We rent unattended drinks machines to offices, stations and trade fairs, where they get knocked, mopped around and moved often.
We want a robotic coffee kiosk: a small robot behind glass takes a paper cup, has it filled and serves it.

1. Volume is 300 a year. Build cost is at most 12,000 euros each, coffee machine included.
2. It takes no more than 1.1 m of width, 1.2 m of depth and 2.7 m of height, and weighs under 320 kg dry.
3. Two people roll it over flat floors. On site it stays upright when pushed with 250 N at 1.5 m.
4. Supply is 220 V, 3 kW at most.
5. Our cup holds 360 ml. It is 110 mm high, 90 mm across the rim, 86 mm just under it and 60 mm at the foot; nested cups sit 8 mm apart. The robot carries 0.5 kg.
6. Our coffee machine is 290 mm wide, 565 mm deep and 567 mm high, draws 1,500 W, and has its spout 185 mm above its feet. It needs up to 60 s a drink; the customer must have the cup within 90 s.
7. Staff come once a day, for 60 drinks with up to 120 ml of milk each. Water comes in 19 litre bottles, 270 mm across and 490 mm high. Cups are loaded less often: 150 at a time.
8. Customers, some in wheelchairs, pay by card, coin or phone code and take the cup between 0.6 and 1.25 m above the floor.
9. Nobody can touch the moving robot or be trapped at the serving point. A power cut must not drop a hot drink.
10. A split water bottle stays inside. A spilt drink reaches no electrics.
11. It must pass IEC 60335-2-75.
12. The maker will be a machine builder with machining, fabrication and electrical assembly, and with outside suppliers for castings, plastics, glass, extrusions, coating, printing and circuit boards.

# The design

**What the needs ask in numbers**

A loaded cup weighs 0.5 × 9.81 = 4.9 N. Sixty drinks of 360 ml take 21.6 litres, so one bottle is too little and two are carried. The coffee machine uses 60 of the 90 s, which leaves 30 s for handling. The push gives a tipping moment of 250 × 1.5 = 375 N m. That puts water, milk and waste in the base and the castors near the corners.

**Three stations round one waist**

The deck stands at 900 mm. This puts the serving opening at 943 to 1,111 mm and leaves room for the bottles below. The robot stands on the deck's centre line, 380 mm behind the front. Cup dropper, spout and hatch lie 242 to 251 mm from its waist axis, so a short arm serves all three.

A carriage on a straight guide would need 478 mm of travel between dropper and spout, with its guide and cable loop over a wet deck. A bought six-axis arm would do the job, but by usual prices it takes too much of the 12,000 euros. I build a small arm from bought reducers and servos.

**Four joints, two sizes of drive**

The arm reaches 115 + 85 + 98 = 298 mm. Stretched out, the cup puts 4.9 × 0.298 = 1.5 N m on the shoulder, and I estimate 1 N m more for the links. The elbow's bus servo is rated at 1.6 N m, so it can't do the shoulder's work. The shoulder gets a hollow strain wave reducer of 100 to 1, rated at 7.8 N m. Its brake holds 0.3 × 100 = 30 N m at the joint, before losses.

The waist lifts nothing, but it carries the whole robot's tilt and must pass the wires. It uses the same drive at 50 to 1, which also means one motor, housing and board for both.

At the elbow the cup asks 4.9 × 0.183 = 0.9 N m, and forearm and hand about 0.3 more, against 1.6. A third strain wave unit there would hang 0.7 kg on the arm. The wrist needs 4.9 × 0.098 = 0.5 N m plus the hand, from the same servo as the elbow. Each of these servos sits between two milled aluminium plates with a ball bearing on either side, so its gears carry torque only. The links are folded channels of 2.5 mm aluminium.

**Holding a full paper cup**

Squeezing would need about 4.9 / (2 × 0.3) = 8 N a side on a soft, wet wall. The grip servo's rated 0.3 N m, shared by two fingers that press 61 mm ahead of their pivots, gives 0.15 / 0.061 = 2.5 N. So the fingers close under the rim, which overhangs the pads by 2.4 mm and carries the weight. One finger sits on the servo and turns the other by gear teeth.

**Parting and storing cups**

The rims are 3 mm high and sit 8 mm apart, which leaves 5 mm for a blade. Six upright cams round the stack each carry a 2 mm blade, a wedge and a shelf; one turn frees one cup. A suction arm would add a vacuum pump and another moving axis. The cup drops into a dish with a clear sleeve, where it can't topple.

A single tube up to the ceiling would hold about 70 cups, short of 150. A turret of four tubes, 43 cups each, holds 172. Sliding friction asks about 0.5 N m of the turret's 1 N m motor: 3 kg on a 28 mm radius at 0.3, and 129 cups on 100 mm at 0.2.

**A hatch that shuts the robot off**

A clear acrylic pane slides down 180 mm behind the opening. A swinging flap would sweep inward through the cup's place or outward into the customer. Pane and rack weigh about 0.5 kg, or 5 N; the motor gives 0.18 / 0.010 = 18 N, and its worm holds the pane without power. The carriage passes the pinion at mid-stroke, so it is never more than 90 mm away and keeps the rack in mesh.

A safety switch lets the robot's motors have power only while the pane is up. A light curtain sends the pane back down if a hand is in the way.

**A cabinet with most of its sides missing**

Side doors 853 mm wide open both chamber and base, but leave the shell only a 47 mm strip behind them. A flat strip like that buckles at about π² × 210,000 × 13.4 / 892² = 35 N, so it can't carry the roof. A welded frame of 40 × 30 × 2 steel tube does, with skins of 1.5 and 2 mm. Bolted aluminium profile could work loose with frequent moves. The front pane is 6 mm toughened glass, because clear plastic would scratch.

**Processes at 300 a year**

Sheet parts are laser-cut and folded, which needs no tools of their own and asks for plain bends. Drive parts are turned; the motor housing's pilot and stator seat are cut in one chucking, so that they agree. Larger plastic pieces and simple repeated ones, such as the rack bands at 1,800 a year, are moulded in ABS with draft and even walls. Head, chest, fingers and cams have shapes that would need costly tools, so they are printed in nylon. Deck and linings are stainless steel, because coffee lands there.

**Power, water and wires**

Coffee machine, two supplies and refrigerator add up to 1,500 + 350 + 150 + 60 = 2,060 W. Buffers and a delayed relay keep the robot alive for 0.5 s after a power cut, in which it has to set its cup down. At full peak current that takes 24 × 10.8 × 0.5 = 130 J of the 24 V buffer's 200 J.

The flat leads for everything above the waist run up through its hollow shaft, and the servos' go on through the shoulder's. A pump draws from both bottles through a tee, with a check valve for each. Drip tray and deck drain into a can.

**Building and refilling it**

The frame and its shells are welded and coated first. Ceiling, tray and equipped deck slide in from the front. The robot is built on the bench and bolted from below through the deck; glazed front, doors and rear panel close the cabinet. Dowel holes in the links are reamed in pairs, so those sets stay together, also as spares. Cup tubes lift out for filling, and a rear cover opens the breakers. The splash panel lifts off for the bottles; once they are out, the splash wall lifts out too and frees the waste can.

**Check against the brief**

- Size: met. It is 1,056 of 1,100 mm wide over the sign's cup and the mains switch's guard, 1,039 of 1,200 mm deep over payment terminal and cable gland, and 2,396 of 2,700 mm high.
- Mass: met by estimate, 282 of 320 kg.
- Rolling: to be tested; the wheels are only 48 mm.
- Push: met by estimate. 282 × 9.81 × 0.319 = 882 N m resists 375, and that holds while the centre of mass is within 183 mm of the middle. Two full bottles shift it by 38 × 245 / 320 = 29 mm.
- Supply: met, 2,060 of 3,000 W plus small losses.
- Payload: met at full reach for the torque of the arm's four joints; the elbow is closest, at 1.2 of 1.6 N m. Whether the paper rim holds on the pads is to be tested.
- Time: about 12 s of handling, so met on paper with 60 + 12 = 72 of 90 s. Slopping of a full cup is to be tested.
- Stores: met for milk, with 8 litres (7.2 needed), and for cups, with 172 (150 needed). The 38 litres of water aren't yet shown to be usable. The check valves keep the bottles from levelling out, and once one is empty the pump draws air, if a float switch hasn't stopped it before. A day's 21.6 litres need at least 21.6 - 19 = 2.6 from the slower bottle; whether both empty evenly enough for that is to be tested. If not, a changeover valve must replace the tee.
- Customer heights: met, 708 to 1,111 mm, within 600 to 1,250.
- Trapping: to be tested.
- Power cut: not shown, and to be tested. The carried cup is 60 mm above the deck, and lowering it turns the shoulder by 26°. At 60° a second that takes 0.43 of the 0.5 s, before any speeding up or braking. A faster shoulder or a longer relay delay has to be worked out; the buffer lasts 200 / (24 × 10.8) = 0.77 s.
- Split bottle: to be tested. When level, the tray holds about 21 litres round what stands in it, and one bottle has 19. Through a bare tee the second bottle could siphon out after the first, and most of 38 litres is too much for the tray, so each bottle's hose has a check valve. A split in a bottle's side could spray past the rim, which is less than 20 mm away. A jet rises no higher than the water behind it, so removable splash walls of 1 mm stainless steel, as high as the bottles, stand round these two alone. They are open to the tray only below its rim, on the side away from the door.
- Spilt drink: to be tested. Deck rims and the shutter slot's collar hold it back, but the deck's open cable grommets stand only 2 mm high and must be sealed.
- Mopping: to be tested. The closed floor stands 80 mm up; if splashes pass the lower doors' gaps, these need seals.
- IEC 60335-2-75: to be tested.
- Cost: not costed; a priced parts list must be set against the 12,000 euros before release. The self-built arm, shared drives and printed covers serve it.

Weak spots still open: elbow and wrist have no brakes; they rely on the half second, and on their gears' friction while the hatch is open. If that friction, once measured, doesn't hold the arm, both need brakes. The doors need about 0.85 m beside the kiosk, so it must be rolled out from a wall; the buyer has yet to say whether that suits the daily visit.

One I have acted on: the mains switch stands 35 mm proud, where it can be knocked, and a cracked box could bare live parts. So a 50 x 4 steel bar is bent round it and welded to the shell. It stands out 15 mm further than the box and leaves 44 mm of the width to spare. Door posts and table edges meet the bar first; whether it also keeps a table's corner off the box is to be tested.

design.py (build123d, millimetres) builds the pieces and their assembly, and ends with product, the parts list, where each made piece names the folder of its shop programs. Its other words: bodies: what moves as one, the first standing still; joins: how the copies of a body hold; joints: a tree, each at 0 in the pose drawn; stops: copies that meet at the end of a range; couples: gears, screws, belts and cables; cables: drawn only; order: each copy with the way it comes from, and how far; show: about six seconds of the product at work; yearly: how many are made in a year; spec: the ratings, loads, sizes and flows of such a product; drives: what moves each axis; tools: tool points with their payload; tolerances: datums, sizes and fits that matter, by piece. Part 1 of 6:

FILE: design.py
"""Robot coffee kiosk: a glazed cabinet in which a small character robot carries cups from a dropper to a coffee machine and a hatch."""

from functools import cache
from math import acos, atan, atan2, copysign, cos, degrees, hypot, radians, sin, tan

from build123d import *


RIGHT, LEFT, BACK, FRONT, UP, DOWN = (1, 0, 0), (-1, 0, 0), (0, 1, 0), (0, -1, 0), (0, 0, 1), (0, 0, -1)
SIDES = (-1, 1)
CUT = Mode.SUBTRACT
PITCH = {2: 0.4, 2.5: 0.45, 3: 0.5, 4: 0.7, 5: 0.8, 6: 1, 8: 1}  # M8 is the sensors' fine thread
DRAFT, RIB_DRAFT, WALL = 1, 0.5, 2.5  # of mouldings
CLEAR = {2: 2.4, 2.5: 2.9, 3: 3.4, 4: 4.5, 5: 5.5, 6: 6.6}
CLINCH, STANDOFF_D, STUD_D = {4: 5.4, 5: 6.4}, 4.2, 5  # holes for self-clinching nuts, stand-offs and studs
MAGNET_SIZE, MAGNET_HOLE = 3, 3.1  # the Hall switches' magnets

# Cabinet
HALF_W, FLOOR, ROOF, CORNER_R = 450, 80, 1900, 30
SKIN, FRONT_T, REAR_Y, SEAM_Z = 1.5, 2, 998, 920
INNER_X = HALF_W - SKIN
WINDOW_X, WINDOW_Z, GLASS_T, SIDE_GLASS_T = 408, (916, 1857), 6, 4
GLASS_Y = (FRONT_T, FRONT_T + GLASS_T)
DECK_Z, DECK_T, DECK_X, DECK_Y, DECK_RIM, DECK_LIP = 900, 2, 417, (10, 996), 15, 10
CEILING_T, LIGHT_X, LIGHT_Y = 1, 150, (290, 590)
CORNICE, CORNICE_X, CORNICE_Y, SPOT_AT, SPOT_D = 12, 380, 732, (-358, 710), 20
BEAD_T, BEAD_Z, BEAD_LIP, BEAD_TAPE, BEAD_PITCH = 2, (920, 1864), 13.5, 1.5, 430  # the beads behind the front pane
SETTING_X, SETTING_H = 320, 3  # the blocks under it
TRAY_X, TRAY_Y, TRAY_H = 400, (20, 940), 45
FRIDGE_AT, FRIDGE_SIZE, STAND_H = (-255, 300), (240, 360, 340), 55  # its door clears the tray's rim
BOTTLES, BOTTLE_H, CAN_AT, CAN_H, NECK_H, CAP_T, LEAK_AT = ((245, 270), (245, 560)), 490, (0, 780), 400, 20, 4, (60, 520)
SPLASH_X, SPLASH_Y, SPLASH_T, SPLASH_END = (103, 383), (129, 701), 1, 6  # the walls round the bottles; their ends leave room to fit the door's lock
SERVICE_X, SERVICE_Z, SERVICE_LAP = (-35, 375), (945, 1098), 20  # the opening behind the breakers

# Frame of 40 x 30 x 2 tube
TUBE_W, TUBE_H, TUBE_T, TUBE_R, PLATE_T = 40, 30, 2, 4, 6
POST_X = INNER_X - TUBE_H / 2
POST_Y = (FRONT_T + TUBE_W / 2, REAR_Y - TUBE_W / 2)
POST_Z = (FLOOR + SKIN + TUBE_H, ROOF - SKIN - TUBE_H)
RAIL_Y = (FRONT_T + TUBE_W, REAR_Y - TUBE_W)
MID_Y = sum(RAIL_Y) / 2
BASE_RAIL_Z, DECK_RAIL_Z, ROOF_RAIL_Z = POST_Z[0] + PLATE_T - TUBE_H / 2, DECK_Z - DECK_T - TUBE_H / 2, POST_Z[1] + TUBE_H / 2
TRAY_Z = BASE_RAIL_Z + TUBE_H / 2
SIDE_RAIL_X, ROOF_RAIL_X, BEARER_Y, RAIL_HOLES = INNER_X - TUBE_W / 2, 398, (305, 455, 850), (-300, 0, 300)
STUD_Z, SHELL_SCREW_Y, SHELL_SCREW_Z = (280, 600, 1150, 1700), 32, (932, 1388, 1846)
STUD_HOLE, SOCKET_HOLE, STUD_L, RIVET_NUT_D, RIVET_NUT_HEAD, RIVET_NUT_L = 9, 18, 12, 7, 9, 12.5
PANEL_HOLE, WASHER_T = 7.5, 1.2  # these holes and the studs' take up 1.2 of the welded frame's error
CASTOR_X, CASTOR_Y, CASTOR_PITCH, CASTOR_T, WHEEL_D, WHEEL_TRAIL = 330, (90, 910), 58, 4, 48, 37

# Side doors
DOOR_Y, UPPER_DOOR, LOWER_DOOR, DOOR_DEPTH, DOOR_GAP = (95, 948), (936, 1823), (125, 783), 20.5, 2.5
PIVOT_X, PIVOT_Y, PIVOT_D, PIVOT_WASHER, PIVOT_L = 438.5, 936, 6, 1, 3
DOOR_SWING = round(2 * degrees(atan((DOOR_Y[1] + DOOR_GAP - PIVOT_Y) / (HALF_W - PIVOT_X))), 1)
STAY_X, STAY_Y, STAY_L, EYE_T, EYE_L = 421, 736, 280, 1, 19  # a wire rope at each door's top, taut at 96 degrees
BOND_Y, BOND_DROP = 850, 80  # each door's earth lead
PANE_Y, PANE_Z, PANE_R, PANE_LAP = (141, 535), (979, 1780), 30, 10
LOCK_Y, LOCK_D, LOCK_FLATS, LOCK_L, LOCK_GRIP, KEEPER_T = 128, 19, 16, 20, 27.2, 6  # the cam passes 0.7 behind the keeper
DOORS = {"Right upper door": (1, UPPER_DOOR, (974, 1786)), "Right lower door": (1, LOWER_DOOR, (176, 734)),
         "Left upper door": (-1, UPPER_DOOR, (1367,)), "Left lower door": (-1, LOWER_DOOR, (453,))}  # side, height, locks
SWITCH_Y, SWITCH_RISE, SWITCH_GAP = 104, 24, 1  # door switches
RCD_Y, RCD_Z, RCD_SIZE, RCD_DEPTH, RCD_PORT_D = 840, 831, 86, 35, 32
HOOP_W, HOOP_T, HOOP_GAP = 50, 4, 4  # the flat bar round the mains switch
STOP_AT, STOP_WELL_D, STOP_DEPTH, STOP_WALL = (240, 828), 64, 28, 3  # the stop button lies sunk in the left wall

# Sign
PLINTH_Y, PLINTH_H, SIGN_FOOT_H, SIGN_Y, SIGN_TOP, SIGN_R, SIGN_T = (163, 233), 25, 25, (175, 228), 2265, 25, 2
SIGN_Z = ROOF + SIGN_FOOT_H + PLINTH_H
LOGO_AT, LOGO_LEAN, LOGO_T, LOGO_FACE_T, LOGO_RIM = (-333, 1964), 13, 25, 3, 11  # the cup ornament, from the middle of its foot
HEART_X, HEART_T = 52, 10
SIGN_RAIL_Y, SLEEVE_D, KEY_HOLE = 200, 12, 12
LOGO_BODY, LOGO_BAND, LOGO_LID = (96, 137, 0, 278, 50, 0), (156, 156, 267, 335, 14, 20), (136, 102, 324, 387, 0, 22)  # half widths, heights and radii, below and above

# Hatch and recess
HATCH_X, HATCH_W, HATCH_Z, HATCH_FACE = -114, 218, (917, 1145), 10
OPENING_W, OPENING_Z, SLEEVE_T, HATCH_DEPTH = 156, (943, 1111), 3.5, 54
SHUTTER_Y, SHUTTER_W, SHUTTER_Z, SHUTTER_TRAVEL = (55, 60), 164, (690, 1122), 180
RACK_X, RACK_SIZE, RACK_L, WING_X, BRACKET_T = -190, 10, 200, -204, 3
SHUTTER_PINION_Z, SHUTTER_SENSOR_X, SHUTTER_SENSOR_Z, MESH_SLOT = 700, -168, 770, 3
GUIDE_X, GUIDE_Z, CARRIAGE_L = -140, SHUTTER_PINION_Z + SHUTTER_TRAVEL / 2, 29  # the shutter's carriage passes the pinion at mid-stroke, and so holds the rack in mesh at both ends
FLAG_Z, FLAG_D, FLAG_GAP = 850, 12, 1  # what the shutter's safety switch sees
CURTAIN_Y, CURTAIN_Z, HATCH_BOX_W, COLLAR_H = (36, 50), (957, 1097), 206, 10  # light curtain, and the collar round the shutter's slot
WORM_BOX, WORM_END, WORM_CAN, WORM_OUT, WORM_HOLES = (46, 32, 25), 14.5, (24.4, 31), 14, ((-25, 8), 18)  # the shutter's worm gear motor
RECESS_X, RECESS_Z, RECESS_R, RECESS_RIM, RECESS_DEPTH, RECESS_T = (141, 407), (689, 868), 32, 16, 83, 2.5
TERMINAL_X, TERMINAL_Z = 348, (708, 805)

# Stations in the chamber
CUP_D, CUP_BODY_D, CUP_FOOT_D, CUP_H, CUP_RIM, CUP_STEP = 90, 86, 60, 110, 3, 8
HATCH_SEAT, SEAT_D, SEAT_RIM = (HATCH_X, 156), 86, 4
DROP_SEAT_H, DISH_D, DISH_H, FUNNEL_D, FUNNEL_T, FUNNEL_H = 6, 70, 5, 90, 2, 48
SEAT_BORE, SEAT_ROOF, SUMP_D, SUMP_H, WEEP_D = 25, 14, 44, 5, 6  # for the cup sensor, which stands clear of drips
DECK_DRAIN, DRAIN_D, TRAY_DRAIN = (-190, 230), 16, (-240, 400)
MACHINE_X, MACHINE_W, MACHINE_Y, MACHINE_TOP, SPOUT_Y = -240, 290, (475, 900), 1373, 410
HOPPER_W, HOPPER_Y, HOPPER_TOP, CHUTE_Y = 154, (695, 854), 1467, 620
SCREEN_X, SCREEN_AT, SCREEN_SIZE, SCREEN_TILT, SCREEN_POST, POST_D, VESA = -194, (324, 1666), (376, 230, 25), 15, (-198, 360, 1775), 40, 75
SCANNER_X, SCANNER_Y, SCANNER_H = (18, 84), (14, 92), 92
RACKS, ROD_PITCH, ROD_D, ROD_L, BAND_Z, BAND_H, BAND_R = ((346, 78), (360, 365)), 52, 8, 416, (985, 1116, 1297), 12, 7
BOX_X, BOX_Y, BOX_TOP, PANEL_Y, PANEL_T = (-68, 410), (740, 994), 1370, 760, 2

# Cup dispenser
PINION_Z, PINION_HUB, PINION_END, MOTOR_SHAFT, MOTOR_BACK, HUB_FLATS = (7, 14), 16, 21, 6, -63.3, 14
TUBE_PLATE_T, TOP_PLATE_T = 5, 3
TURRET_AT, TURRET_R, CUP_TUBE_D, CUP_TUBE_T, CUP_TUBE_Z = (238, 560), 100, 100, 4, (1308, 1751)
DROP_AT = (TURRET_AT[0], TURRET_AT[1] - TURRET_R)
TABLE_Z, TABLE_T, COLUMN_X, COLUMN_Y, COLUMN_T = 1215, 3, (93, 328), (526, 710), 2.5  # the column is as deep as the brake allows
GEAR_CASE_H, GEAR_CASE_W, DROPPER_W, DROPPER_L, DROPPER_H, DROPPER_T, CUP_WAY, GUARD_D, GUARD_H = 13, 163, 135, 151, 85, 3, 96, 110, 43
TRIM_T, TRIM_W, DROPPER_RIB_X = 2, (8, 18), 48
TURRET_Z = TABLE_Z + DROPPER_H + TABLE_T
CAMS, CAM_TEETH, RING_INNER, RING_OUTER, PINION_TEETH, MODULE = 6, 18, 132, 148, 20, 1
CAM_R, SHELF_Z, GEAR_Z = (RING_INNER - CAM_TEETH) * MODULE / 2, 73, (3.5, 11)  # above the table
CAM_CORE, CAM_TIP, BLADE_T, BLADE_Z, CAM_MAGNET_R, HOME_CAM, TURRET_MAGNET_R = 11.5, 13.8, 2, (68, 79), 4.9, 2, 35
BLADE_NOSE, CAM_LEAD, THROAT_D = (0.8, 7), 2, 91  # the blade's point parts rims that lie 5 to 8 apart
CAM_END_PLAY = 0.8  # under the turret's floor
SHELF, RAMP, WEDGE, BLADE_END = (100, 280), (280, 345), (330, 420), 490  # angles on a cam, whose 180 faces the cup at rest

# Robot
ROBOT_Y, WAIST_POSE, PEDESTAL_D, PEDESTAL_T, PEDESTAL_TOP, FOOT_T = 380, 5, 110, 2, 1006, 8
WAIST_Z, SHOULDER_Z, SHOULDER_X, MOUNT_T = 978, 1085, 17, 6
ARM_RISE, UPPER_ARM, FOREARM, HAND = 36, 115, 85, 98
BARREL_R, BARREL_X, SKIRT_X, SKIRT_Y, SHELL_T = 43, 36.2, 35, 31, 2
CHEST_X, CHEST_Y, CHEST_TOP, CHEEK_X, CAP_D, CAP_H = 37, (-47, 26), 58, 46, 82, 8
HEAD_ROWS = ((-37, 86, 57, 17), (-33, 90, 60, 19), (-10, 92, 61, 20), (14, 89, 60, 21), (27, 80, 53, 20), (33, 64, 40, 16))  # y, width, height, radius
HEAD_MID, VISOR, VISOR_T, CREST = 31.5, (82, 53, 15.5), 2, (34, 26, 6)
LINK_X, LINK_T, LINK_R, LINK_TOP = 19, 2.5, 13, 18  # inner half width, sheet, radius at a joint, top above the axis
FINGER_X, FINGER_Y, FINGER_Z, FINGER_GEAR_Z, FINGER_TEETH, FINGER_SHUT, FINGER_SWING = 10, 37, (-12.5, -6.5), (-16.5, -6.5), 20, 14, 22
GRIP_R = CUP_BODY_D / 2 - 0.4  # the pads close under the cup's rim, which lies on them
PALM_X, PALM_Y, PALM_Z, PAD_T, PAD_ANGLE = 22.5, (-50, -24), (-6, 19.5), 1.5, 18
JOURNAL_D, JOURNAL_Z, JOURNAL_CORE = 8, (-16.6, -6.4), 6  # the left finger turns on a steel sleeve

# Waist and shoulder drive, from the underside of the reducer's flange
REDUCER_D, REDUCER_BODY, REDUCER_FLANGE, REDUCER_DEPTH, OUTPUT_D, OUTPUT_Z, INPUT_D, INPUT_Z, HOLLOW_D = 74, 54, 7, -26, 45, 19, 27, -32.5, 14
REDUCER_PCD, OUTPUT_PCD, INPUT_PCD, BOARD_PCD, PILOT_D, PILOT_H = 64, 34, 20, 54, 26, 2
STATOR_D, STATOR_Z, WINDING_H, AIR_GAP_D, HUB_D, HUB_END = 50, (-42, -34), 4, 35, 26, -58.5
HOUSING_D, HOUSING_END, BRAKE_H, BOARD_D, BOARD_HOLE, BOARD_Z, BOARD_T = 60, -49.5, 9, 62, 19.4, -62, 1.6
SPIGOT_D, WAIST_SPIGOT, PRESS, SLIP = 16, 4, 0.02, 0.02
MOTOR_RING_D, MOTOR_RING_Z = 33, (-60.4, -55.4)  # poles of 2 mm, whose field has died away to 0.2 mT at the output's sensor
OUTPUT_RING_D, OUTPUT_RING_H, OUTPUT_SENSOR_R, TUBE_BUSH_L = 18, 4, 12.4, 6  # two poles: 40 to 110 mT at that sensor, on the board's outer side
SEAL_LEAD = (1.7, 4.6)  # the lip seal slides onto the waist flange over 20 degrees, DIN 3760
O_RING_BORE, O_RING_CORD, O_RING_Z, O_RING_GROOVE = 101, 2.5, 998, (2, 3.3)  # depth and width of the groove: 20% squeeze
WIRE_TUBE_D, WIRE_TUBE_END, WAIST_FLANGE_H, SHOULDER_FLANGE_H, CHEEK_T, SEAL_D, SEAL_H = 12, -66, 11, 3, 4, 62, 8
LEAD_Z, LEAD_D, DRIVER_PLUGS, RIM_PLUG_R = -43.9, 5.1, {"power": -17, "signal": 17, "motor": 148, "brake": 212}, 28  # angles about the axis
TORSO_FOOT_T, BRIDGE_Y, BRIDGE_Z = 10, (-70, -44, -38, -22), (39, 49)
TORSO_Z = WAIST_Z + OUTPUT_Z + WAIST_FLANGE_H - SHOULDER_Z
UPRIGHT_X = SHOULDER_X + REDUCER_FLANGE
YOKE_X = SHOULDER_X + OUTPUT_Z + SHOULDER_FLANGE_H

# Bus servos
SERVO_X, SERVO_Y, SERVO_H, HORN_D, HORN_PCD, BEARING_D, BEARING_W, LAND_Y = 14.5, (-12.3, 32.7), 24.6, 15, 10, 21, 4, (28, 45)
MINI_X, MINI_W, MINI_H, MINI_HORN_D, MINI_HORN_H, MINI_PCD = (-24.5, 9.5), 20, 23, 16, 3, 12
PIN_D, PIN_L, PIN_HOLE = 2, 6, 9  # two dowels a side clock each link; they are driven on into their holes to free it
WRIST_SLACK = 15  # how far the hand's lead loops back behind the wrist servo

# Where blind threads end, under the screws' heads
ROD_THREAD, RACK_THREAD, BOARD_THREAD, UPRIGHT_THREAD, SKIRT_THREAD, BRIDGE_THREAD, ROOT_THREAD, INSERT_END = 8, 9, 21, 17.2, 9, 11, 9, 14

# Electrics on the control plate: x, z, width, height, depth
UNITS = {"Motion supply": (70, 1275, 215, 115, 30), "Logic supply": (300, 1275, 159, 97, 30), "Vending computer": (55, 1135, 160, 110, 45)}
RAIL_UNITS = {"Breakers": (20, 72, 85, 68), "Terminal blocks": (110, 62, 50, 45), "Contactor": (200, 45, 80, 85), "Safety relay": (270, 45, 99, 110),
              "Machine contactor": (-28, 18, 85, 68), "Servo supply": (160, 32, 125, 102), "Motion buffer": (316, 36, 90, 90), "Logic buffer": (356, 36, 90, 90)}
DIN_X, DIN_Z, DIN_H, IO_AT, IO_SIZE, IO_STAND = (-40, 380), 990, 7.5, (290, 1135), (150, 100), 8
IO_PLUG_Y, IO_PLUG_PITCH = 34, (20, 12.5)
IO_PLUGS = (("supply", "robot", "shutter", "dropper", "turret", "pump", "computer"),
            ("shutter shut", "shutter open", "dropper home", "turret home", "cup dropped", "cup at hatch", "hand in hatch", "water low", "waste full", "leak", "stop"))  # lower and upper row
FANS, FAN_SIZE, FAN_PITCH, INLET_DROP = ((170, 1180), (-200, 620), (-240, 1270)), 120, 105, 170  # control box, base, chamber
GLAND_AT, COVER_EARTH, FAN_PORT, WEB_PORT_Z, TABLE_PORT_D = (330, 200), (850, 1250), (950, 1226), 1160, 20
CLIP_D, CLIP_RISE, CLIP_LEG, CLIP_T = 35, 20, 28, 2
DECK_PORTS = {"mains": (20, 930), "signals": (340, 930), "dispenser": (160, 690), "machine": (-240, 940)}
PORT_D, TOP_PORT, SCREEN_PORT, TOP_PORT_D, SWITCH_PORT, SWITCH_PORT_D = 40, (355, 938), (-160, 620), 24, (399, 53), 16
PUMP_AT, EARTH_AT, SCANNER_PORT, TABLE_PORT, ROBOT_PORT_D = (225, 640), (110, 900), (51, 60), (238, 630), 77
CURTAIN_PORT, CURTAIN_PORT_Z, DROP_SENSOR_Z, TEE_X, MILK_PROBE = (-245, 60), 932, 970, 290, (-160, 340)


# Places. A screw's place is the middle of the face under its head, with z out of the work.
def at(point, way=UP, x_dir=None):
    return Location(Plane(origin=point, x_dir=x_dir, z_dir=way))


def ring(pcd, count, z, way=UP, start=0, centre=(0, 0)):
    turns = [radians(start + 360 * k / count) for k in range(count)]
    return [at((centre[0] + pcd / 2 * cos(a), centre[1] + pcd / 2 * sin(a), z), way) for a in turns]


def each(frames, places):
    return [frame * place for frame in frames for place in places]


def span(middle, size):
    return middle - size / 2, middle + size / 2


def grown(limits, by):
    return limits[0] - by, limits[1] + by


def both(half):
    return -half, half


def lean(limits, draft=DRAFT):
    return abs(limits[1] - limits[0]) * tan(radians(draft))


ROBOT = Pos(0, ROBOT_Y, 0)
WAIST = ROBOT * Pos(0, 0, WAIST_Z)
WAIST_OUT = WAIST * Rot(0, 0, WAIST_POSE)
TORSO = ROBOT * Rot(0, 0, WAIST_POSE) * Pos(0, 0, SHOULDER_Z)
SHOULDER_IN_TORSO = Pos(SHOULDER_X, 0, 0) * Rot(0, 90, 0)
SHOULDER = TORSO * SHOULDER_IN_TORSO
ELBOW = TORSO * Pos(0, -UPPER_ARM, ARM_RISE)
WRIST = ELBOW * Pos(0, -FOREARM, 0)
NECK = TORSO * Pos(0, 0, CHEST_TOP)
NECK_SERVO = Pos(0, 0, MINI_H) * Rot(0, 0, 90)
GRIP_SERVO = Pos(FINGER_X, -FINGER_Y, FINGER_Z[1] + MINI_HORN_H) * Rot(180, 0, 0)
FINGERS = {s: WRIST * Pos(s * FINGER_X, -FINGER_Y, 0) * Rot(0, 0, -s * FINGER_SHUT) for s in SIDES}
ORIGIN, FLIPS = [Location()], (Location(), Rot(0, 180, 0))
DRIVES, SERVOS = (WAIST, SHOULDER), (ELBOW, WRIST)
DROPPER = Pos(*DROP_AT, TABLE_Z)
TURRET = Pos(*TURRET_AT, TURRET_Z)
TUBE_PLACES = ring(2 * TURRET_R, 4, 0, start=-90)
CAM_PLACES = [Rot(0, 0, 30 + 360 * k / CAMS) * Pos(CAM_R, 0, 0) for k in range(CAMS)]
PINION_OFF = (RING_OUTER + PINION_TEETH) * MODULE / 2
RACK_PITCH_Y = SHUTTER_Y[1] + RACK_SIZE - MODULE
SHUTTER_MOTOR = at((WING_X, RACK_PITCH_Y + PINION_TEETH * MODULE / 2, SHUTTER_PINION_Z), RIGHT, UP)
SHUTTER_PINION = SHUTTER_MOTOR * Pos(0, 0, PINION_END + BRACKET_T + 0.5) * Rot(180, 0, 0)
DROPPER_MOTOR = DROPPER * Pos(0, PINION_OFF, -TABLE_T) * Rot(0, 0, 180)
DROPPER_SHAFT = DROPPER_MOTOR * Rot(0, 0, 180 / PINION_TEETH)
TURRET_MOTOR = TURRET * Pos(0, 0, -TABLE_T) * Rot(0, 0, 180)
TURRET_SHAFT = TURRET_MOTOR * Rot(0, 0, -45)  # its set screw looks out between two tubes
SCREEN = Pos(SCREEN_X, *SCREEN_AT) * Rot(SCREEN_TILT, 0, 0)
LOGO = at((LOGO_AT[0], SIGN_Y[0], LOGO_AT[1]), FRONT, RIGHT) * Rot(0, 0, LOGO_LEAN)
CASTORS = [Pos(s * CASTOR_X, y, FLOOR) for y in CASTOR_Y for s in SIDES]
LOCKS = [(door, at((s * HALF_W, LOCK_Y, z), (s, 0, 0), FRONT)) for door, (s, _, heights) in DOORS.items() for z in heights]
KEEPER_AT = [(s, z) for s, _, heights in DOORS.values() for z in heights]
KEEPER_AT += [(-s, z) for s, z in KEEPER_AT if s > 0]  # the left doors' corners shut on keepers too
KEEPERS = [Pos(s * (HALF_W - DOOR_DEPTH - KEEPER_T / 2), RAIL_Y[0], z) for s, z in KEEPER_AT]
PIVOTS = [(s, z, way) for s, (low, high), _ in DOORS.values() for z, way in ((low + SKIN + 0.5, 1), (high - SKIN - 0.2, -1))]
STAY_TABS = [at((s * PIVOT_X, PIVOT_Y, z + PIVOT_L + PLATE_T / 2), (0, 0, -s), (-s, 0, 0)) for s, z, _ in PIVOTS[1::2]]
STAY_TAB_HOLES = [at((0, 0, PLATE_T / 2))] + [at((PIVOT_X - STAY_X, y - PIVOT_Y, PLATE_T / 2)) for y in (STAY_Y, BOND_Y)]
STAY_EYES, FRAME_LUGS = ([at((s * STAY_X, y, z + PIVOT_L), DOWN, BACK) for s, z, _ in PIVOTS[1::2]] for y in (STAY_Y, BOND_Y))
DOOR_STUDS, BOND_STUDS = ([at((s * PIVOT_X, y, high), DOWN, BACK) for s, (_, high), _ in DOORS.values()] for y in (STAY_Y, BOND_Y))
STOP_BUTTON = at((STOP_DEPTH - HALF_W, *STOP_AT), LEFT)
BEADS = [Pos(0, 0, sum(BEAD_Z) / 2) * flip for flip in FLIPS[::-1]]
TRAY_FLOOR = TRAY_Z + SKIN
FRIDGE_Z, BOTTLE_TOP, CAN_TOP = TRAY_FLOOR + STAND_H, TRAY_FLOOR + BOTTLE_H, TRAY_FLOOR + CAN_H + NECK_H
IO_BOARD = at((IO_AT[0], PANEL_Y + PANEL_T + IO_STAND, IO_AT[1]), BACK, LEFT)

CASTOR_SCREWS = [at((a * CASTOR_PITCH / 2, b * CASTOR_PITCH / 2, -CASTOR_T), DOWN) for a in SIDES for b in SIDES]
SHELL_SCREWS = [at((s * HALF_W, SHELL_SCREW_Y, z), (s, 0, 0)) for s in SIDES for z in SHELL_SCREW_Z]
FRONT_STUDS = [at((s * POST_X, FRONT_T, z), BACK) for s in SIDES for z in STUD_Z]
REAR_SCREWS = [at((s * POST_X, REAR_Y + SKIN, z), BACK) for s in SIDES for z in STUD_Z]
DECK_SCREWS = [at((x, y, DECK_Z)) for y in BEARER_Y for x in RAIL_HOLES]
CEILING_SCREWS = [at((s * ROOF_RAIL_X, MID_Y + y, POST_Z[1] - CEILING_T), DOWN) for s in SIDES for y in RAIL_HOLES]
POST_SCREWS = [at((SCREEN_POST[0], SCREEN_POST[1] + y, POST_Z[1] - CEILING_T - BRACKET_T), DOWN) for y in both(32)]
CLIP_SCREWS = [at((DECK_PORTS["signals"][0] + CLIP_LEG, y, DECK_RAIL_Z - TUBE_H / 2 - CLIP_T), DOWN, RIGHT) for y in BEARER_Y]
BEAD_HOLES = [at((INNER_X - TUBE_H - BEAD_T, POST_Y[0] + 3, z), LEFT) for z in (-BEAD_PITCH, 0, BEAD_PITCH)]
BEAD_SCREWS, PANEL_WASHERS = each(BEADS, BEAD_HOLES), REAR_SCREWS + DECK_SCREWS
SERVICE_SCREWS = [at((x, REAR_Y + 2 * SKIN, z), BACK) for z in grown(SERVICE_Z, SERVICE_LAP / 2) for x in (*grown(SERVICE_X, SERVICE_LAP / 2), sum(SERVICE_X) / 2)]
RIVET_NUTS = [place * Pos(0, 0, -grip) for places, grip in ((SHELL_SCREWS + REAR_SCREWS, SKIN), (DECK_SCREWS, DECK_T), (CEILING_SCREWS, CEILING_T), (POST_SCREWS, CEILING_T + BRACKET_T),
                                                            (CLIP_SCREWS, CLIP_T), (BEAD_SCREWS, BEAD_T)) for place in places]
VESA_SCREWS = [at((a * VESA / 2, SCREEN_SIZE[2] + BRACKET_T, b * VESA / 2), BACK) for a in SIDES for b in SIDES]
SIGN_SCREWS = [at((x, SIGN_RAIL_Y, ROOF - SKIN - TUBE_T), DOWN) for x in RAIL_HOLES]
UNDER = DECK_Z - DECK_T
MACHINE_SCREWS = [at((MACHINE_X + x, y, UNDER), DOWN) for x in both(115) for y in (520, 800)]
SCANNER_SCREWS = [at((sum(SCANNER_X) / 2 + x, 80, UNDER), DOWN) for x in both(20)]
ROD_SCREWS = [at((x + a * ROD_PITCH / 2, y + b * ROD_PITCH / 2, UNDER), DOWN) for x, y in RACKS for a in SIDES for b in SIDES]
COLUMN_SCREWS = [at((x, y, UNDER), DOWN) for x in grown(COLUMN_X, -18) for y in (560, 640)]
BOX_SCREWS = [at((x, PANEL_Y + 18, UNDER), DOWN) for x in (0, 170, 340)]
PUMP_SCREWS = [at((PUMP_AT[0] + x, PUMP_AT[1] + y, UNDER - 3), DOWN) for x in both(38) for y in both(30)]
UNIT_SCREWS = [at((x + s * (w / 2 + 6), PANEL_Y + PANEL_T + 1.5, z), BACK) for x, z, w, _, _ in UNITS.values() for s in SIDES]
DIN_SCREWS = [at((x, PANEL_Y + PANEL_T + 1, DIN_Z), BACK) for x in grown(DIN_X, -10)]
IO_SCREWS = [at((a * (IO_SIZE[0] / 2 - 5), b * (IO_SIZE[1] / 2 - 5), BOARD_T)) for a in SIDES for b in SIDES]
FAN_SCREWS = [at((x + a * FAN_PITCH / 2, REAR_Y + SKIN, z + b * FAN_PITCH / 2), BACK) for x, z in FANS for a in SIDES for b in SIDES]
RCD_SCREWS = [at((INNER_X, RCD_Y + y, RCD_Z), LEFT) for y in both(30)]
TERMINAL_SCREWS = [at((TERMINAL_X, RECESS_DEPTH + RECESS_T, z), BACK) for z in grown(TERMINAL_Z, -20)]
HATCH_SCREWS = [at((HATCH_X + x, HATCH_DEPTH + 4, z), BACK) for x in both(89) for z in (950, 1104)]
CURTAIN_SCREWS = [at((HATCH_X + s * HATCH_BOX_W / 2, sum(CURTAIN_Y) / 2, z), (s, 0, 0)) for s in SIDES for z in grown(CURTAIN_Z, -8)]
GUIDE_Z_SPAN = grown((GUIDE_Z - SHUTTER_TRAVEL, GUIDE_Z), CARRIAGE_L / 2)
BRACKET_Y = RAIL_Y[0] + BRACKET_T
RAIL_SCREWS = [at((GUIDE_X, BRACKET_Y + 3, GUIDE_Z - 20 - 40 * k), BACK) for k in range(5)]
STOP_SCREWS = [at((GUIDE_X + 7.5, BRACKET_Y, z), BACK) for z in grown(GUIDE_Z_SPAN, 4.25)]
CARRIAGE_SCREWS = [at((GUIDE_X + x, SHUTTER_Y[1], GUIDE_Z + z), BACK) for x in both(7.5) for z in both(5)]
RACK_SCREWS = [at((RACK_X, SHUTTER_Y[0], SHUTTER_Z[0] + RACK_L / 2 + z), FRONT) for z in (-80, 0, 80)]
MOTOR_SCREWS = ring(31, 3, TABLE_T, start=30, centre=(0, -7))
WORM_SCREWS = [at((x, y, BRACKET_T)) for x in WORM_HOLES[0] for y in both(WORM_HOLES[1] / 2)]
SET_SCREW = at((0, 6.5, 17.5), BACK)
DROPPER_SCREWS = [at((x, y, GEAR_CASE_H + DROPPER_T)) for x in both(75) for y in both(60)]
PILLARS = [(TURRET_AT[0] + x, TURRET_AT[1] + y) for x, y in ((-60, 40), (60, 40), (0, 130))]
HALL_SWITCHES = {"shutter shut": at((SHUTTER_SENSOR_X, BRACKET_Y + 7, SHUTTER_SENSOR_Z), BACK), "shutter open": at((SHUTTER_SENSOR_X, BRACKET_Y + 7, SHUTTER_SENSOR_Z - SHUTTER_TRAVEL), BACK),
                 "dropper home": DROPPER * CAM_PLACES[HOME_CAM] * Pos(CAM_MAGNET_R + 1.6, 0, 0), "turret home": TURRET * at((-TURRET_MAGNET_R, 0, 0))}
CUP_SENSORS = {"cup dropped": at((DROP_AT[0], COLUMN_Y[0] - 2, DROP_SENSOR_Z), FRONT), "cup at hatch": at((*HATCH_SEAT, OPENING_Z[0] - 0.5))}
SENSORS = {**HALL_SWITCHES, **CUP_SENSORS}
SHUTTER_MAGNET, CAM_MAGNET = at((SHUTTER_SENSOR_X, SHUTTER_Y[0], SHUTTER_SENSOR_Z), BACK), at((CAM_MAGNET_R, 0, GEAR_Z[0]))
DOOR_SWITCHES = [at((s * (INNER_X - SWITCH_GAP), SWITCH_Y, heights[0] + SWITCH_RISE), (s, 0, 0)) for s, _, heights in DOORS.values()]
SHUTTER_SWITCH, SHUTTER_FLAG = (at((GUIDE_X, y, FLAG_Z), BACK) for y in (SHUTTER_Y[0] - FLAG_GAP, SHUTTER_Y[1]))
SENSOR_GRIPS = (10, 10, TABLE_T, TABLE_T, 2 + COLUMN_T, SEAT_ROOF - 0.5, *[DOOR_DEPTH + KEEPER_T - SKIN - SWITCH_GAP] * len(DOORS), SHUTTER_Y[0] - FLAG_GAP - RAIL_Y[0])
SENSOR_NUTS = [place * Pos(0, 0, -grip - 4) for place, grip in zip([*SENSORS.values(), *DOOR_SWITCHES, SHUTTER_SWITCH], SENSOR_GRIPS)]
DECK_GROMMETS = [at((x, y, DECK_Z)) for x, y in DECK_PORTS.values()]
SWITCH_GROMMETS = [at((s * SWITCH_PORT[0], SWITCH_PORT[1], DECK_Z)) for s in SIDES] + [at((x, y, DECK_Z)) for x, y in (HATCH_SEAT, CURTAIN_PORT)]
CURTAIN_GROMMET, DRAIN_GROMMET = at((HATCH_X - HATCH_BOX_W / 2, 30, CURTAIN_PORT_Z), LEFT), at((*TRAY_DRAIN, DECK_Z))
RAIL_GROMMETS = [at((SCREEN_POST[0] + s * TUBE_W / 2, SPOT_AT[1], ROOF_RAIL_Z), (s, 0, 0)) for s in SIDES]
TOP_GROMMETS = [at((*TOP_PORT, BOX_TOP)), at((BOX_X[0], *FAN_PORT), LEFT), at((*TOP_PORT, POST_Z[1])), at((*SCREEN_PORT, POST_Z[1]))]
WEB_GROMMET, TABLE_GROMMET, RCD_GROMMET = at((SENSORS["dropper home"].position.X, COLUMN_Y[0], WEB_PORT_Z), FRONT), at((*TABLE_PORT, TABLE_Z)), at((INNER_X, RCD_Y, RCD_Z), LEFT)
EARTH_STUDS = [at((*EARTH_AT, UNDER), UP, RIGHT), at((HALF_W, RCD_Y - 28, RCD_Z - 25), LEFT, FRONT), at((GLAND_AT[0] - 60, REAR_Y + SKIN, GLAND_AT[1]), FRONT, UP),
               at((BOX_X[1], *COVER_EARTH), LEFT, DOWN), at((60, REAR_Y + 2 * SKIN, 1020), FRONT, UP), *BOND_STUDS]  # deck, shell, rear panel, control cover, service cover, doors
DOOR_EYES, EARTH_LUGS = each(DOOR_STUDS, [Pos(0, 0, SKIN)]), [stud * Pos(0, 0, SKIN if n else DECK_T) for n, stud in enumerate(EARTH_STUDS)]


def behind(places, grip):
    """The far face of what the screws clamp, with z on along their shanks."""
    return each(places, [Pos(0, 0, -grip) * FLIPS[1]])


M5_NUTS = (behind(SIGN_SCREWS, SIGN_Z + SIGN_T - SIGN_SCREWS[0].position.Z) + behind(BOX_SCREWS, DECK_T + SKIN + PANEL_T) + behind(COLUMN_SCREWS, DECK_T + COLUMN_T)
           + behind(STOP_SCREWS, BRACKET_T))
M4_NUTS = behind(UNIT_SCREWS, 1.5 + PANEL_T) + behind(DIN_SCREWS, 1 + PANEL_T) + behind(PUMP_SCREWS, 3 + DECK_T) + behind(SERVICE_SCREWS, 2 * SKIN)

PEDESTAL_SCREWS, PEDESTAL_DOWELS = ring(92, 4, UNDER - PLATE_T, DOWN, 45), ring(92, 2, UNDER - PLATE_T)
CAP_SCREWS = ring(92, 3, PEDESTAL_TOP, start=90)
REDUCER_SCREWS = ring(REDUCER_PCD, 8, REDUCER_FLANGE + MOUNT_T)
HUB_SCREWS = ring(INPUT_PCD, 6, HUB_END, DOWN)
BOARD_SCREWS = ring(BOARD_PCD, 3, BOARD_Z - BOARD_T, DOWN, 60)
FOOT_SCREWS = ring(OUTPUT_PCD, 8, TORSO_Z + TORSO_FOOT_T)
FOOT_MID = TORSO_Z + TORSO_FOOT_T / 2
UPRIGHT_SCREWS = [at((UPRIGHT_X + MOUNT_T, y, FOOT_MID), RIGHT) for y in both(17)]
UPRIGHT_DOWELS = [at((UPRIGHT_X + MOUNT_T - 1, y, FOOT_MID), LEFT) for y in both(7)]
SKIRT_SCREWS = [at((x, s * SKIRT_Y, FOOT_MID), (0, s, 0)) for s in SIDES for x in both(7)]
LEAD_HOLE = Rot(0, 0, DRIVER_PLUGS["motor"]) * at((HOUSING_D / 2, 0, LEAD_Z), RIGHT)
CHEEK_SCREWS = each([SHOULDER_IN_TORSO], ring(OUTPUT_PCD, 8, OUTPUT_Z + SHOULDER_FLANGE_H + CHEEK_T))
BRIDGE_MID = sum(BRIDGE_Z) / 2
BRIDGE_SCREWS = [at((YOKE_X + CHEEK_T, y, BRIDGE_MID), RIGHT) for y in (-40, -26)]
BRIDGE_DOWEL = at((YOKE_X + CHEEK_T, -33, BRIDGE_MID), LEFT)
ROOT_SCREWS = [at((s * (LINK_X + LINK_T), y, BRIDGE_MID), (s, 0, 0)) for s in SIDES for y in (-61.5, -54.5)]
ROOT_PINS = [at((s * (LINK_X + LINK_T), y, BRIDGE_MID), (s, 0, 0)) for s in SIDES for y in (-66.5, -49.5)]
CHEST_SCREWS = [at((x, -31, CHEST_TOP - 2)) for x in (-28, 26)]
COVER_SCREWS = [at((s * (CHEEK_X - 2.5), y, CHEST_TOP - 5), (s, 0, 0)) for s in SIDES for y in (-14, 8)]
PLATE_SCREWS = [at((SERVO_X + BEARING_W, 24, z), RIGHT) for z in both(7)]
LINK_SCREWS = [at((LINK_X + LINK_T, y, 0), RIGHT) for y in grown(LAND_Y, -3.5)]
LINK_PINS = [at((LINK_X + LINK_T, sum(LAND_Y) / 2, z), RIGHT) for z in both(8.5)]
HORN_SCREWS = [at((0, a * HORN_PCD / 2, b * HORN_PCD / 2), RIGHT) for a, b in ((1, 0), (0, 1), (-1, 0), (0, -1))]
FORK_SCREWS, PALM_SCREWS = (each(FLIPS, each([Pos(x, 0, 0)], HORN_SCREWS)) for x in (LINK_X + LINK_T, PALM_X))
FORK_PINS = each(FLIPS, [Pos(LINK_X + LINK_T, 0, 0) * Rot(45, 0, 0) * place for place in HORN_SCREWS[::2]])
MINI_SCREWS = [at((x, y, -MINI_H - SHELL_T), DOWN) for x in grown(MINI_X, -2) for y in both(8)]
HEAD_SCREWS = ring(MINI_PCD, 4, MINI_H + MINI_HORN_H + SHELL_T)
FINGER_SCREWS = ring(MINI_PCD, 4, FINGER_GEAR_Z[0], DOWN)
PIVOT_SCREW = at((-FINGER_X, -FINGER_Y, JOURNAL_Z[0] - 1), DOWN)
LID_SCREWS = [at((-18.6, -FINGER_Y + y, PALM_Z[1] + SHELL_T)) for y in both(7)]


# Features. Each adds to, or cuts from, the part that is being built.
def pad(x, y, z, r=0, about="z", mode=Mode.ADD, draft=0):
    """Extrudes a rectangle between the limits given; r rounds the corners that run along the axis named. With a draft it narrows toward its second limit."""
    plane, u, v, w = {"z": (Plane.XY, x, y, z), "x": (Plane.YZ, y, z, x), "y": (Plane.ZX, z, x, y)}[about]
    sections = []
    for level, less in zip(w, (0, lean(w, draft))) if draft else [(min(w), 0)]:
        with BuildSketch(plane.offset(level)) as face:
            with Locations((sum(u) / 2, sum(v) / 2)):
                size = abs(u[1] - u[0]) - 2 * less, abs(v[1] - v[0]) - 2 * less
                RectangleRounded(*size, r - less) if r else Rectangle(*size)
        sections.append(face.sketch)
    loft(sections, ruled=True, mode=mode) if draft else extrude(sections[0], amount=abs(w[1] - w[0]), mode=mode)


def outline(plane, corners, r=0):
    """A sketch through the corners; a corner's third number is its own radius."""
    with BuildSketch(plane) as face:
        Polygon(*[c[:2] for c in corners], align=None)
        for c in corners:
            if radius := c[2] if len(c) > 2 else r:
                fillet(face.vertices().sort_by_distance((*c[:2], 0))[0], radius)
    return face.sketch


def prism(plane, corners, amount, r=0, mode=Mode.ADD):
    extrude(outline(plane, corners, r), amount=amount, dir=plane.z_dir, mode=mode)


def turned(*profile, mode=Mode.ADD):
    """Revolves the corners (radius, z) about z."""
    revolve(outline(Plane.XZ, profile), Axis.Z, mode=mode)


def disc(d, z, bore=0, centre=(0, 0), mode=Mode.ADD):
    with BuildSketch(Plane.XY.offset(min(z))) as face:
        with Locations(centre):
            Circle(d / 2)
            if bore:
                Circle(bore / 2, mode=CUT)
    extrude(face.sketch, amount=abs(z[1] - z[0]), mode=mode)


def drill(places, d, depth, start=0, mode=CUT):
    """A hole at each place, from start to depth under it; a boss if it is added."""
    with Locations(*[p * Pos(0, 0, -start) for p in places]):
        Cylinder(d / 2, depth - start, align=(Align.CENTER, Align.CENTER, Align.MAX), mode=mode)


def boss(places, d, depth, start=0):
    drill(places, d, depth, start, Mode.ADD)


def cone(places, d, z, draft=DRAFT, mode=Mode.ADD):
    """A moulded boss or hole along each place's z, of diameter d at the first limit and narrowing toward the second."""
    with Locations(*[p * Pos(0, 0, z[0]) * FLIPS[z[1] < z[0]] for p in places]):
        Cone(d / 2, d / 2 - lean(z, draft), abs(z[1] - z[0]), align=(Align.CENTER, Align.CENTER, Align.MIN), mode=mode)


def long_hole(places, d, travel, depth):
    """Along each place's y."""
    with BuildSketch(*places) as face:
        SlotCenterToCenter(travel, d, rotation=90)
    extrude(face.sketch, amount=-depth, mode=CUT)


def tap(places, d, depth, start=0):
    """A blind thread, drilled three pitches deeper."""
    drill(places, d, depth, start)
    drill(places, d - PITCH[d], depth + 3 * PITCH[d], start)


def countersink(places, d, depth):
    """For an ISO 10642 head."""
    drill(places, CLEAR[d], depth)
    with Locations(*places):
        Cone(d / 2, 1.12 * d, 0.62 * d, align=(Align.CENTER, Align.CENTER, Align.MAX), mode=CUT)


def flange(start, end, out, up, height, t, angle=90):
    """A bend with an inside radius of one thickness, and its flange. start and end lie on the sheet's outer face where the bend begins."""
    plane = Plane(origin=start, x_dir=out, z_dir=Vector(out).cross(Vector(up)))
    with BuildSketch(plane) as section:
        with BuildLine():
            outer, inner = (CenterArc((0, 2 * t), r, -90, angle) for r in (2 * t, t))
            Line(outer @ 0, inner @ 0)
            leg = (outer % 1) * (height - 2 * t)
            Polyline(outer @ 1, outer @ 1 + leg, inner @ 1 + leg, inner @ 1) if height > 2 * t else Line(outer @ 1, inner @ 1)
        make_face()
    way = Vector(end) - Vector(start)
    extrude(section.sketch, amount=way.length, dir=way.normalized())


def pan(plane, u, v, t, heights):
    """A sheet on the plane, outside sizes u by v, with flanges of the heights (-u, +u, -v, +v); 0 for none."""
    u0, u1, v0, v1 = (edge + way * 2 * t * bool(h) for edge, way, h in zip((*u, *v), (1, -1, 1, -1), heights))
    prism(plane, [(u0, v0), (u1, v0), (u1, v1), (u0, v1)], t)
    edges = ((u0, v0), (u0, v1), -plane.x_dir), ((u1, v0), (u1, v1), plane.x_dir), ((u0, v0), (u1, v0), -plane.y_dir), ((u0, v1), (u1, v1), plane.y_dir)
    for (a, b, out), height in zip(edges, heights):
        if height:
            flange(plane.from_local_coords(a), plane.from_local_coords(b), out, plane.z_dir, height, t)


def teeth(count, z, backlash=0.1, phase=0, tip=1, root=1.25, mode=Mode.ADD):
    """An involute spur gear of 20 degrees with a tooth at the angle phase."""
    r = count * MODULE / 2
    base, involute = r * cos(radians(20)), lambda a: tan(a) - a
    half = lambda radius: radians(90 / count) - backlash / (2 * r) + involute(radians(20)) - involute(acos(min(base / radius, 1)))
    top, foot = r + tip * MODULE, r - root * MODULE
    low = max(base, foot)
    point = lambda radius, side, step=0: Vector(radius, 0).rotate(Axis.Z, phase + 360 * step / count + side * degrees(half(radius)))
    with BuildLine(mode=Mode.PRIVATE) as tooth:
        for side in SIDES:
            ThreePointArc(point(low, side), point((low + top) / 2, side), point(top, side))
            if foot < low:
                Line(point(foot, side), point(low, side))
        Line(point(top, -1), point(top, 1))
        Line(point(foot, 1), point(foot, -1, 1))
    with BuildSketch(Plane.XY.offset(z[0])) as face:
        make_face([edge.rotate(Axis.Z, 360 * k / count) for k in range(count) for edge in tooth.edges()])
    extrude(face.sketch, amount=z[1] - z[0], dir=UP, mode=mode)


def facing(side, x):
    """The plane at side * x whose z points into the cabinet; its sketch coordinates are y and -side * z."""
    return Plane(origin=(side * x, 0, 0), x_dir=BACK, z_dir=(-side, 0, 0))


# Frame
def box_tube(length, axis, w=TUBE_W, h=TUBE_H):
    """Stock tube about the origin: w lies along y in posts and cross rails, along x in long rails."""
    sizes = lambda a, b: {"x": (length, both(a / 2), both(b / 2)), "y": (both(a / 2), length, both(b / 2)), "z": (both(b / 2), both(a / 2), length)}[axis]
    pad(*sizes(w, h), TUBE_R, axis)
    pad(*sizes(w - 2 * TUBE_T, h - 2 * TUBE_T), TUBE_R - TUBE_T, axis, CUT)


def rivet_nut_seats(places):
    drill(places, RIVET_NUT_D, TUBE_T)
    with Locations(*places):
        Cone(RIVET_NUT_D / 2, RIVET_NUT_HEAD / 2, (RIVET_NUT_HEAD - RIVET_NUT_D) / 2, align=(Align.CENTER, Align.CENTER, Align.MAX), mode=CUT)


def bead_seats(side):
    return each([Pos(-side * POST_X, -POST_Y[0], 0) * BEADS[side > 0]], each(BEAD_HOLES, [Pos(0, 0, -BEAD_T)]))


def make_front_post(side):
    with BuildPart() as post:
        box_tube(POST_Z, "z")
        drill([at((0, -TUBE_W / 2, z), FRONT) for z in STUD_Z], STUD_HOLE, TUBE_T)
        drill([at((0, TUBE_W / 2, z), BACK) for z in STUD_Z], SOCKET_HOLE, TUBE_T)
        rivet_nut_seats([at((side * TUBE_H / 2, SHELL_SCREW_Y - POST_Y[0], z), (side, 0, 0)) for z in SHELL_SCREW_Z])
        rivet_nut_seats(bead_seats(side))
    return post.part


def make_rear_post():
    with BuildPart() as post:
        box_tube(POST_Z, "z")
        rivet_nut_seats([at((0, TUBE_W / 2, z), BACK) for z in STUD_Z])
    return post.part


def make_cross_rail():
    with BuildPart() as rail:
        box_tube(both(INNER_X), "x")
        for s in SIDES:  # mitred to clear the shell's round corner
            split(bisect_by=Plane(origin=(s * POST_X, 0, 0), z_dir=(-s, 0, 1)))
    return rail.part


def make_deck_rail():
    with BuildPart() as rail:
        box_tube(both(INNER_X - TUBE_H), "x")
    return rail.part


def make_bearer():
    with BuildPart() as rail:
        box_tube(both(INNER_X - TUBE_W), "x")
        rivet_nut_seats([at((x, 0, TUBE_H / 2)) for x in RAIL_HOLES] + [at((CLIP_SCREWS[0].position.X, 0, -TUBE_H / 2), DOWN)])
    return rail.part


def make_sign_rail():
    """Carries the roof under the sign's feet. The bolts go in through its lower wall."""
    with BuildPart() as rail:
        box_tube(both(ROOF_RAIL_X - TUBE_W / 2), "x")
        drill([at((x, 0, TUBE_H / 2)) for x in RAIL_HOLES], CLEAR[5], TUBE_T)
        drill([at((x, 0, -TUBE_H / 2), DOWN) for x in RAIL_HOLES], KEY_HOLE, TUBE_T)
    return rail.part


def make_long_rail(holes=(), front=RAIL_Y[0], ports=()):
    with BuildPart() as rail:
        box_tube((front - MID_Y, RAIL_Y[1] - MID_Y), "y")
        if holes:
            rivet_nut_seats([at((0, y, -TUBE_H / 2), DOWN) for y in holes])
        if ports:
            drill(ports, SWITCH_PORT_D, TUBE_T)
    return rail.part


def make_roof_rail():
    return make_long_rail(RAIL_HOLES)


RAIL_PORTS = each([Pos(-SCREEN_POST[0], -MID_Y, -ROOF_RAIL_Z)], RAIL_GROMMETS)  # for the spot light's lead


def make_screen_rail():
    return make_long_rail([p.position.Y - MID_Y for p in POST_SCREWS], SIGN_RAIL_Y + TUBE_W / 2, RAIL_PORTS)


def make_castor_plate():
    with BuildPart() as plate:
        pad(both(45), both(45), (SKIN, SKIN + PLATE_T), 6)
        drill(CASTOR_SCREWS, 6, 20)
    return plate.part


def make_robot_plate():
    with BuildPart() as plate:
        pad(both(80), (BEARER_Y[0] + TUBE_W / 2 - ROBOT_Y, BEARER_Y[1] - TUBE_W / 2 - ROBOT_Y), (UNDER - PLATE_T, UNDER))
        disc(ROBOT_PORT_D, (UNDER - PLATE_T, UNDER), mode=CUT)
        drill(PEDESTAL_SCREWS, CLEAR[6], PLATE_T)
        drill(PEDESTAL_DOWELS, 5.1, 0, -PLATE_T)
    return plate.part


def make_keeper():
    """The door shuts on its outer face, and the lock's cam turns behind it."""
    with BuildPart() as keeper:
        prism(Plane.YZ.offset(-KEEPER_T / 2), [(0, -20), (SWITCH_Y + 9 - RAIL_Y[0], -20, 4), (SWITCH_Y + 9 - RAIL_Y[0], 34, 4), (0, 34)], KEEPER_T)
        drill([at((KEEPER_T / 2, SWITCH_Y - RAIL_Y[0], SWITCH_RISE), RIGHT)], 8, KEEPER_T)
    return keeper.part

def make_pivot_tab():
    with BuildPart() as tab:
        prism(Plane.XY.offset(-PIVOT_L - PLATE_T), [(-9, RAIL_Y[1] - PIVOT_Y), (-9, -10, 5), (9, -10, 5), (9, RAIL_Y[1] - PIVOT_Y)], PLATE_T)
        drill([at((0, 0, 0))], 5, PIVOT_L + PLATE_T)
    return tab.part


def make_stay_tab():
    """A door's upper pivot, and the anchor of its stay and its earth lead; x points into the cabinet."""
    post, tip = RAIL_Y[1] - PIVOT_Y, STAY_Y - PIVOT_Y - 10
    with BuildPart() as tab:
        prism(Plane.XY.offset(-PLATE_T / 2), [(-9, post), (-9, tip, 5), (25, tip, 5), (25, 0), (20, post)], PLATE_T)
        drill(STAY_TAB_HOLES, 5, PLATE_T)
    return tab.part


def make_shutter_bracket():
    """Hangs from the front deck rail, and carries the rail, the stops and, on its wing, the motor, whose slots set the pinion's mesh."""
    start = WING_X + 2 * BRACKET_T
    with BuildPart() as bracket:
        pad((start, GUIDE_X + 25), (RAIL_Y[0], BRACKET_Y), (GUIDE_Z_SPAN[0] - 20, UNDER - 8))
        flange((start, RAIL_Y[0], SHUTTER_PINION_Z - 40), (start, RAIL_Y[0], SHUTTER_PINION_Z + 25), LEFT, BACK, 62, BRACKET_T)
        long_hole([SHUTTER_MOTOR * Pos(0, 0, BRACKET_T)], 11, MESH_SLOT, BRACKET_T)
        long_hole(each([SHUTTER_MOTOR], WORM_SCREWS), CLEAR[3], MESH_SLOT, BRACKET_T)
        drill(RAIL_SCREWS, 3, 6)
        drill(STOP_SCREWS, CLINCH[5], BRACKET_T)
        drill([SENSORS["shutter shut"], SENSORS["shutter open"], SHUTTER_SWITCH], 8, 12)
    return bracket.part


# Shells, panels and doors
def make_shell(upper):
    """Half of the cabinet's skin, with two rolled corners and a door opening in each side."""
    with BuildPart() as shell:
        pad(both(HALF_W), (FRONT_T, REAR_Y), (FLOOR, ROOF), CORNER_R, "y")
        pad(both(INNER_X), (FRONT_T, REAR_Y), (FLOOR + SKIN, ROOF - SKIN), CORNER_R - SKIN, "y", CUT)
        split(bisect_by=Plane.XY.offset(SEAM_Z), keep=Keep.TOP if upper else Keep.BOTTOM)
        pad(both(HALF_W), grown(DOOR_Y, DOOR_GAP), grown(UPPER_DOOR if upper else LOWER_DOOR, DOOR_GAP), 2, "x", CUT)
        if upper:
            drill(SHELL_SCREWS, CLEAR[5], SKIN)
            drill(SIGN_SCREWS, CLEAR[5], TUBE_T + SKIN)
        else:
            drill(each(CASTORS, CASTOR_SCREWS), 7, CASTOR_T + SKIN)
            drill(RCD_SCREWS, CLEAR[4], SKIN)
            drill([RCD_GROMMET], RCD_PORT_D, SKIN)
            drill(EARTH_LUGS[1:2], STUD_D, SKIN)
            drill([at((-HALF_W, *STOP_AT), LEFT)], STOP_WELL_D + 0.6, SKIN)
    return shell.part


def make_front_panel():
    with BuildPart() as panel:
        pad(both(HALF_W), (0, FRONT_T), (FLOOR, ROOF), CORNER_R, "y")
        pad(both(WINDOW_X), (0, FRONT_T), WINDOW_Z, 2, "y", CUT)
        gap = RECESS_RIM - RECESS_T - 0.5
        pad(grown(RECESS_X, -gap), (0, FRONT_T), grown(RECESS_Z, -gap), RECESS_R - gap, "y", CUT)
    return panel.part


def make_front_pane():
    notch, top = span(HATCH_X, 190), HATCH_Z[1] - 20
    x, z = WINDOW_X + 8, (UNDER + SETTING_H, WINDOW_Z[1] + 9)
    with BuildPart() as pane:
        prism(Plane.XZ.offset(-GLASS_Y[1]), [(-x, z[0]), (notch[0], z[0]), (notch[0], top, 8), (notch[1], top, 8), (notch[1], z[0]), (x, z[0]), (x, z[1]), (-x, z[1])], GLASS_T)
    return pane.part


def make_glazing_bead():
    """Screwed to a front post, it presses the pane against the front panel."""
    x, y, z = INNER_X - TUBE_H, GLASS_Y[1] + BEAD_TAPE, both((BEAD_Z[1] - BEAD_Z[0]) / 2)
    with BuildPart() as bead:
        pad((x - BEAD_T, x), (y + 2 * BEAD_T, RAIL_Y[0] - TUBE_R), z)
        flange((x, y + 2 * BEAD_T, z[0]), (x, y + 2 * BEAD_T, z[1]), FRONT, LEFT, BEAD_LIP, BEAD_T)
        drill(BEAD_HOLES, CLEAR[6], BEAD_T)
    return bead.part
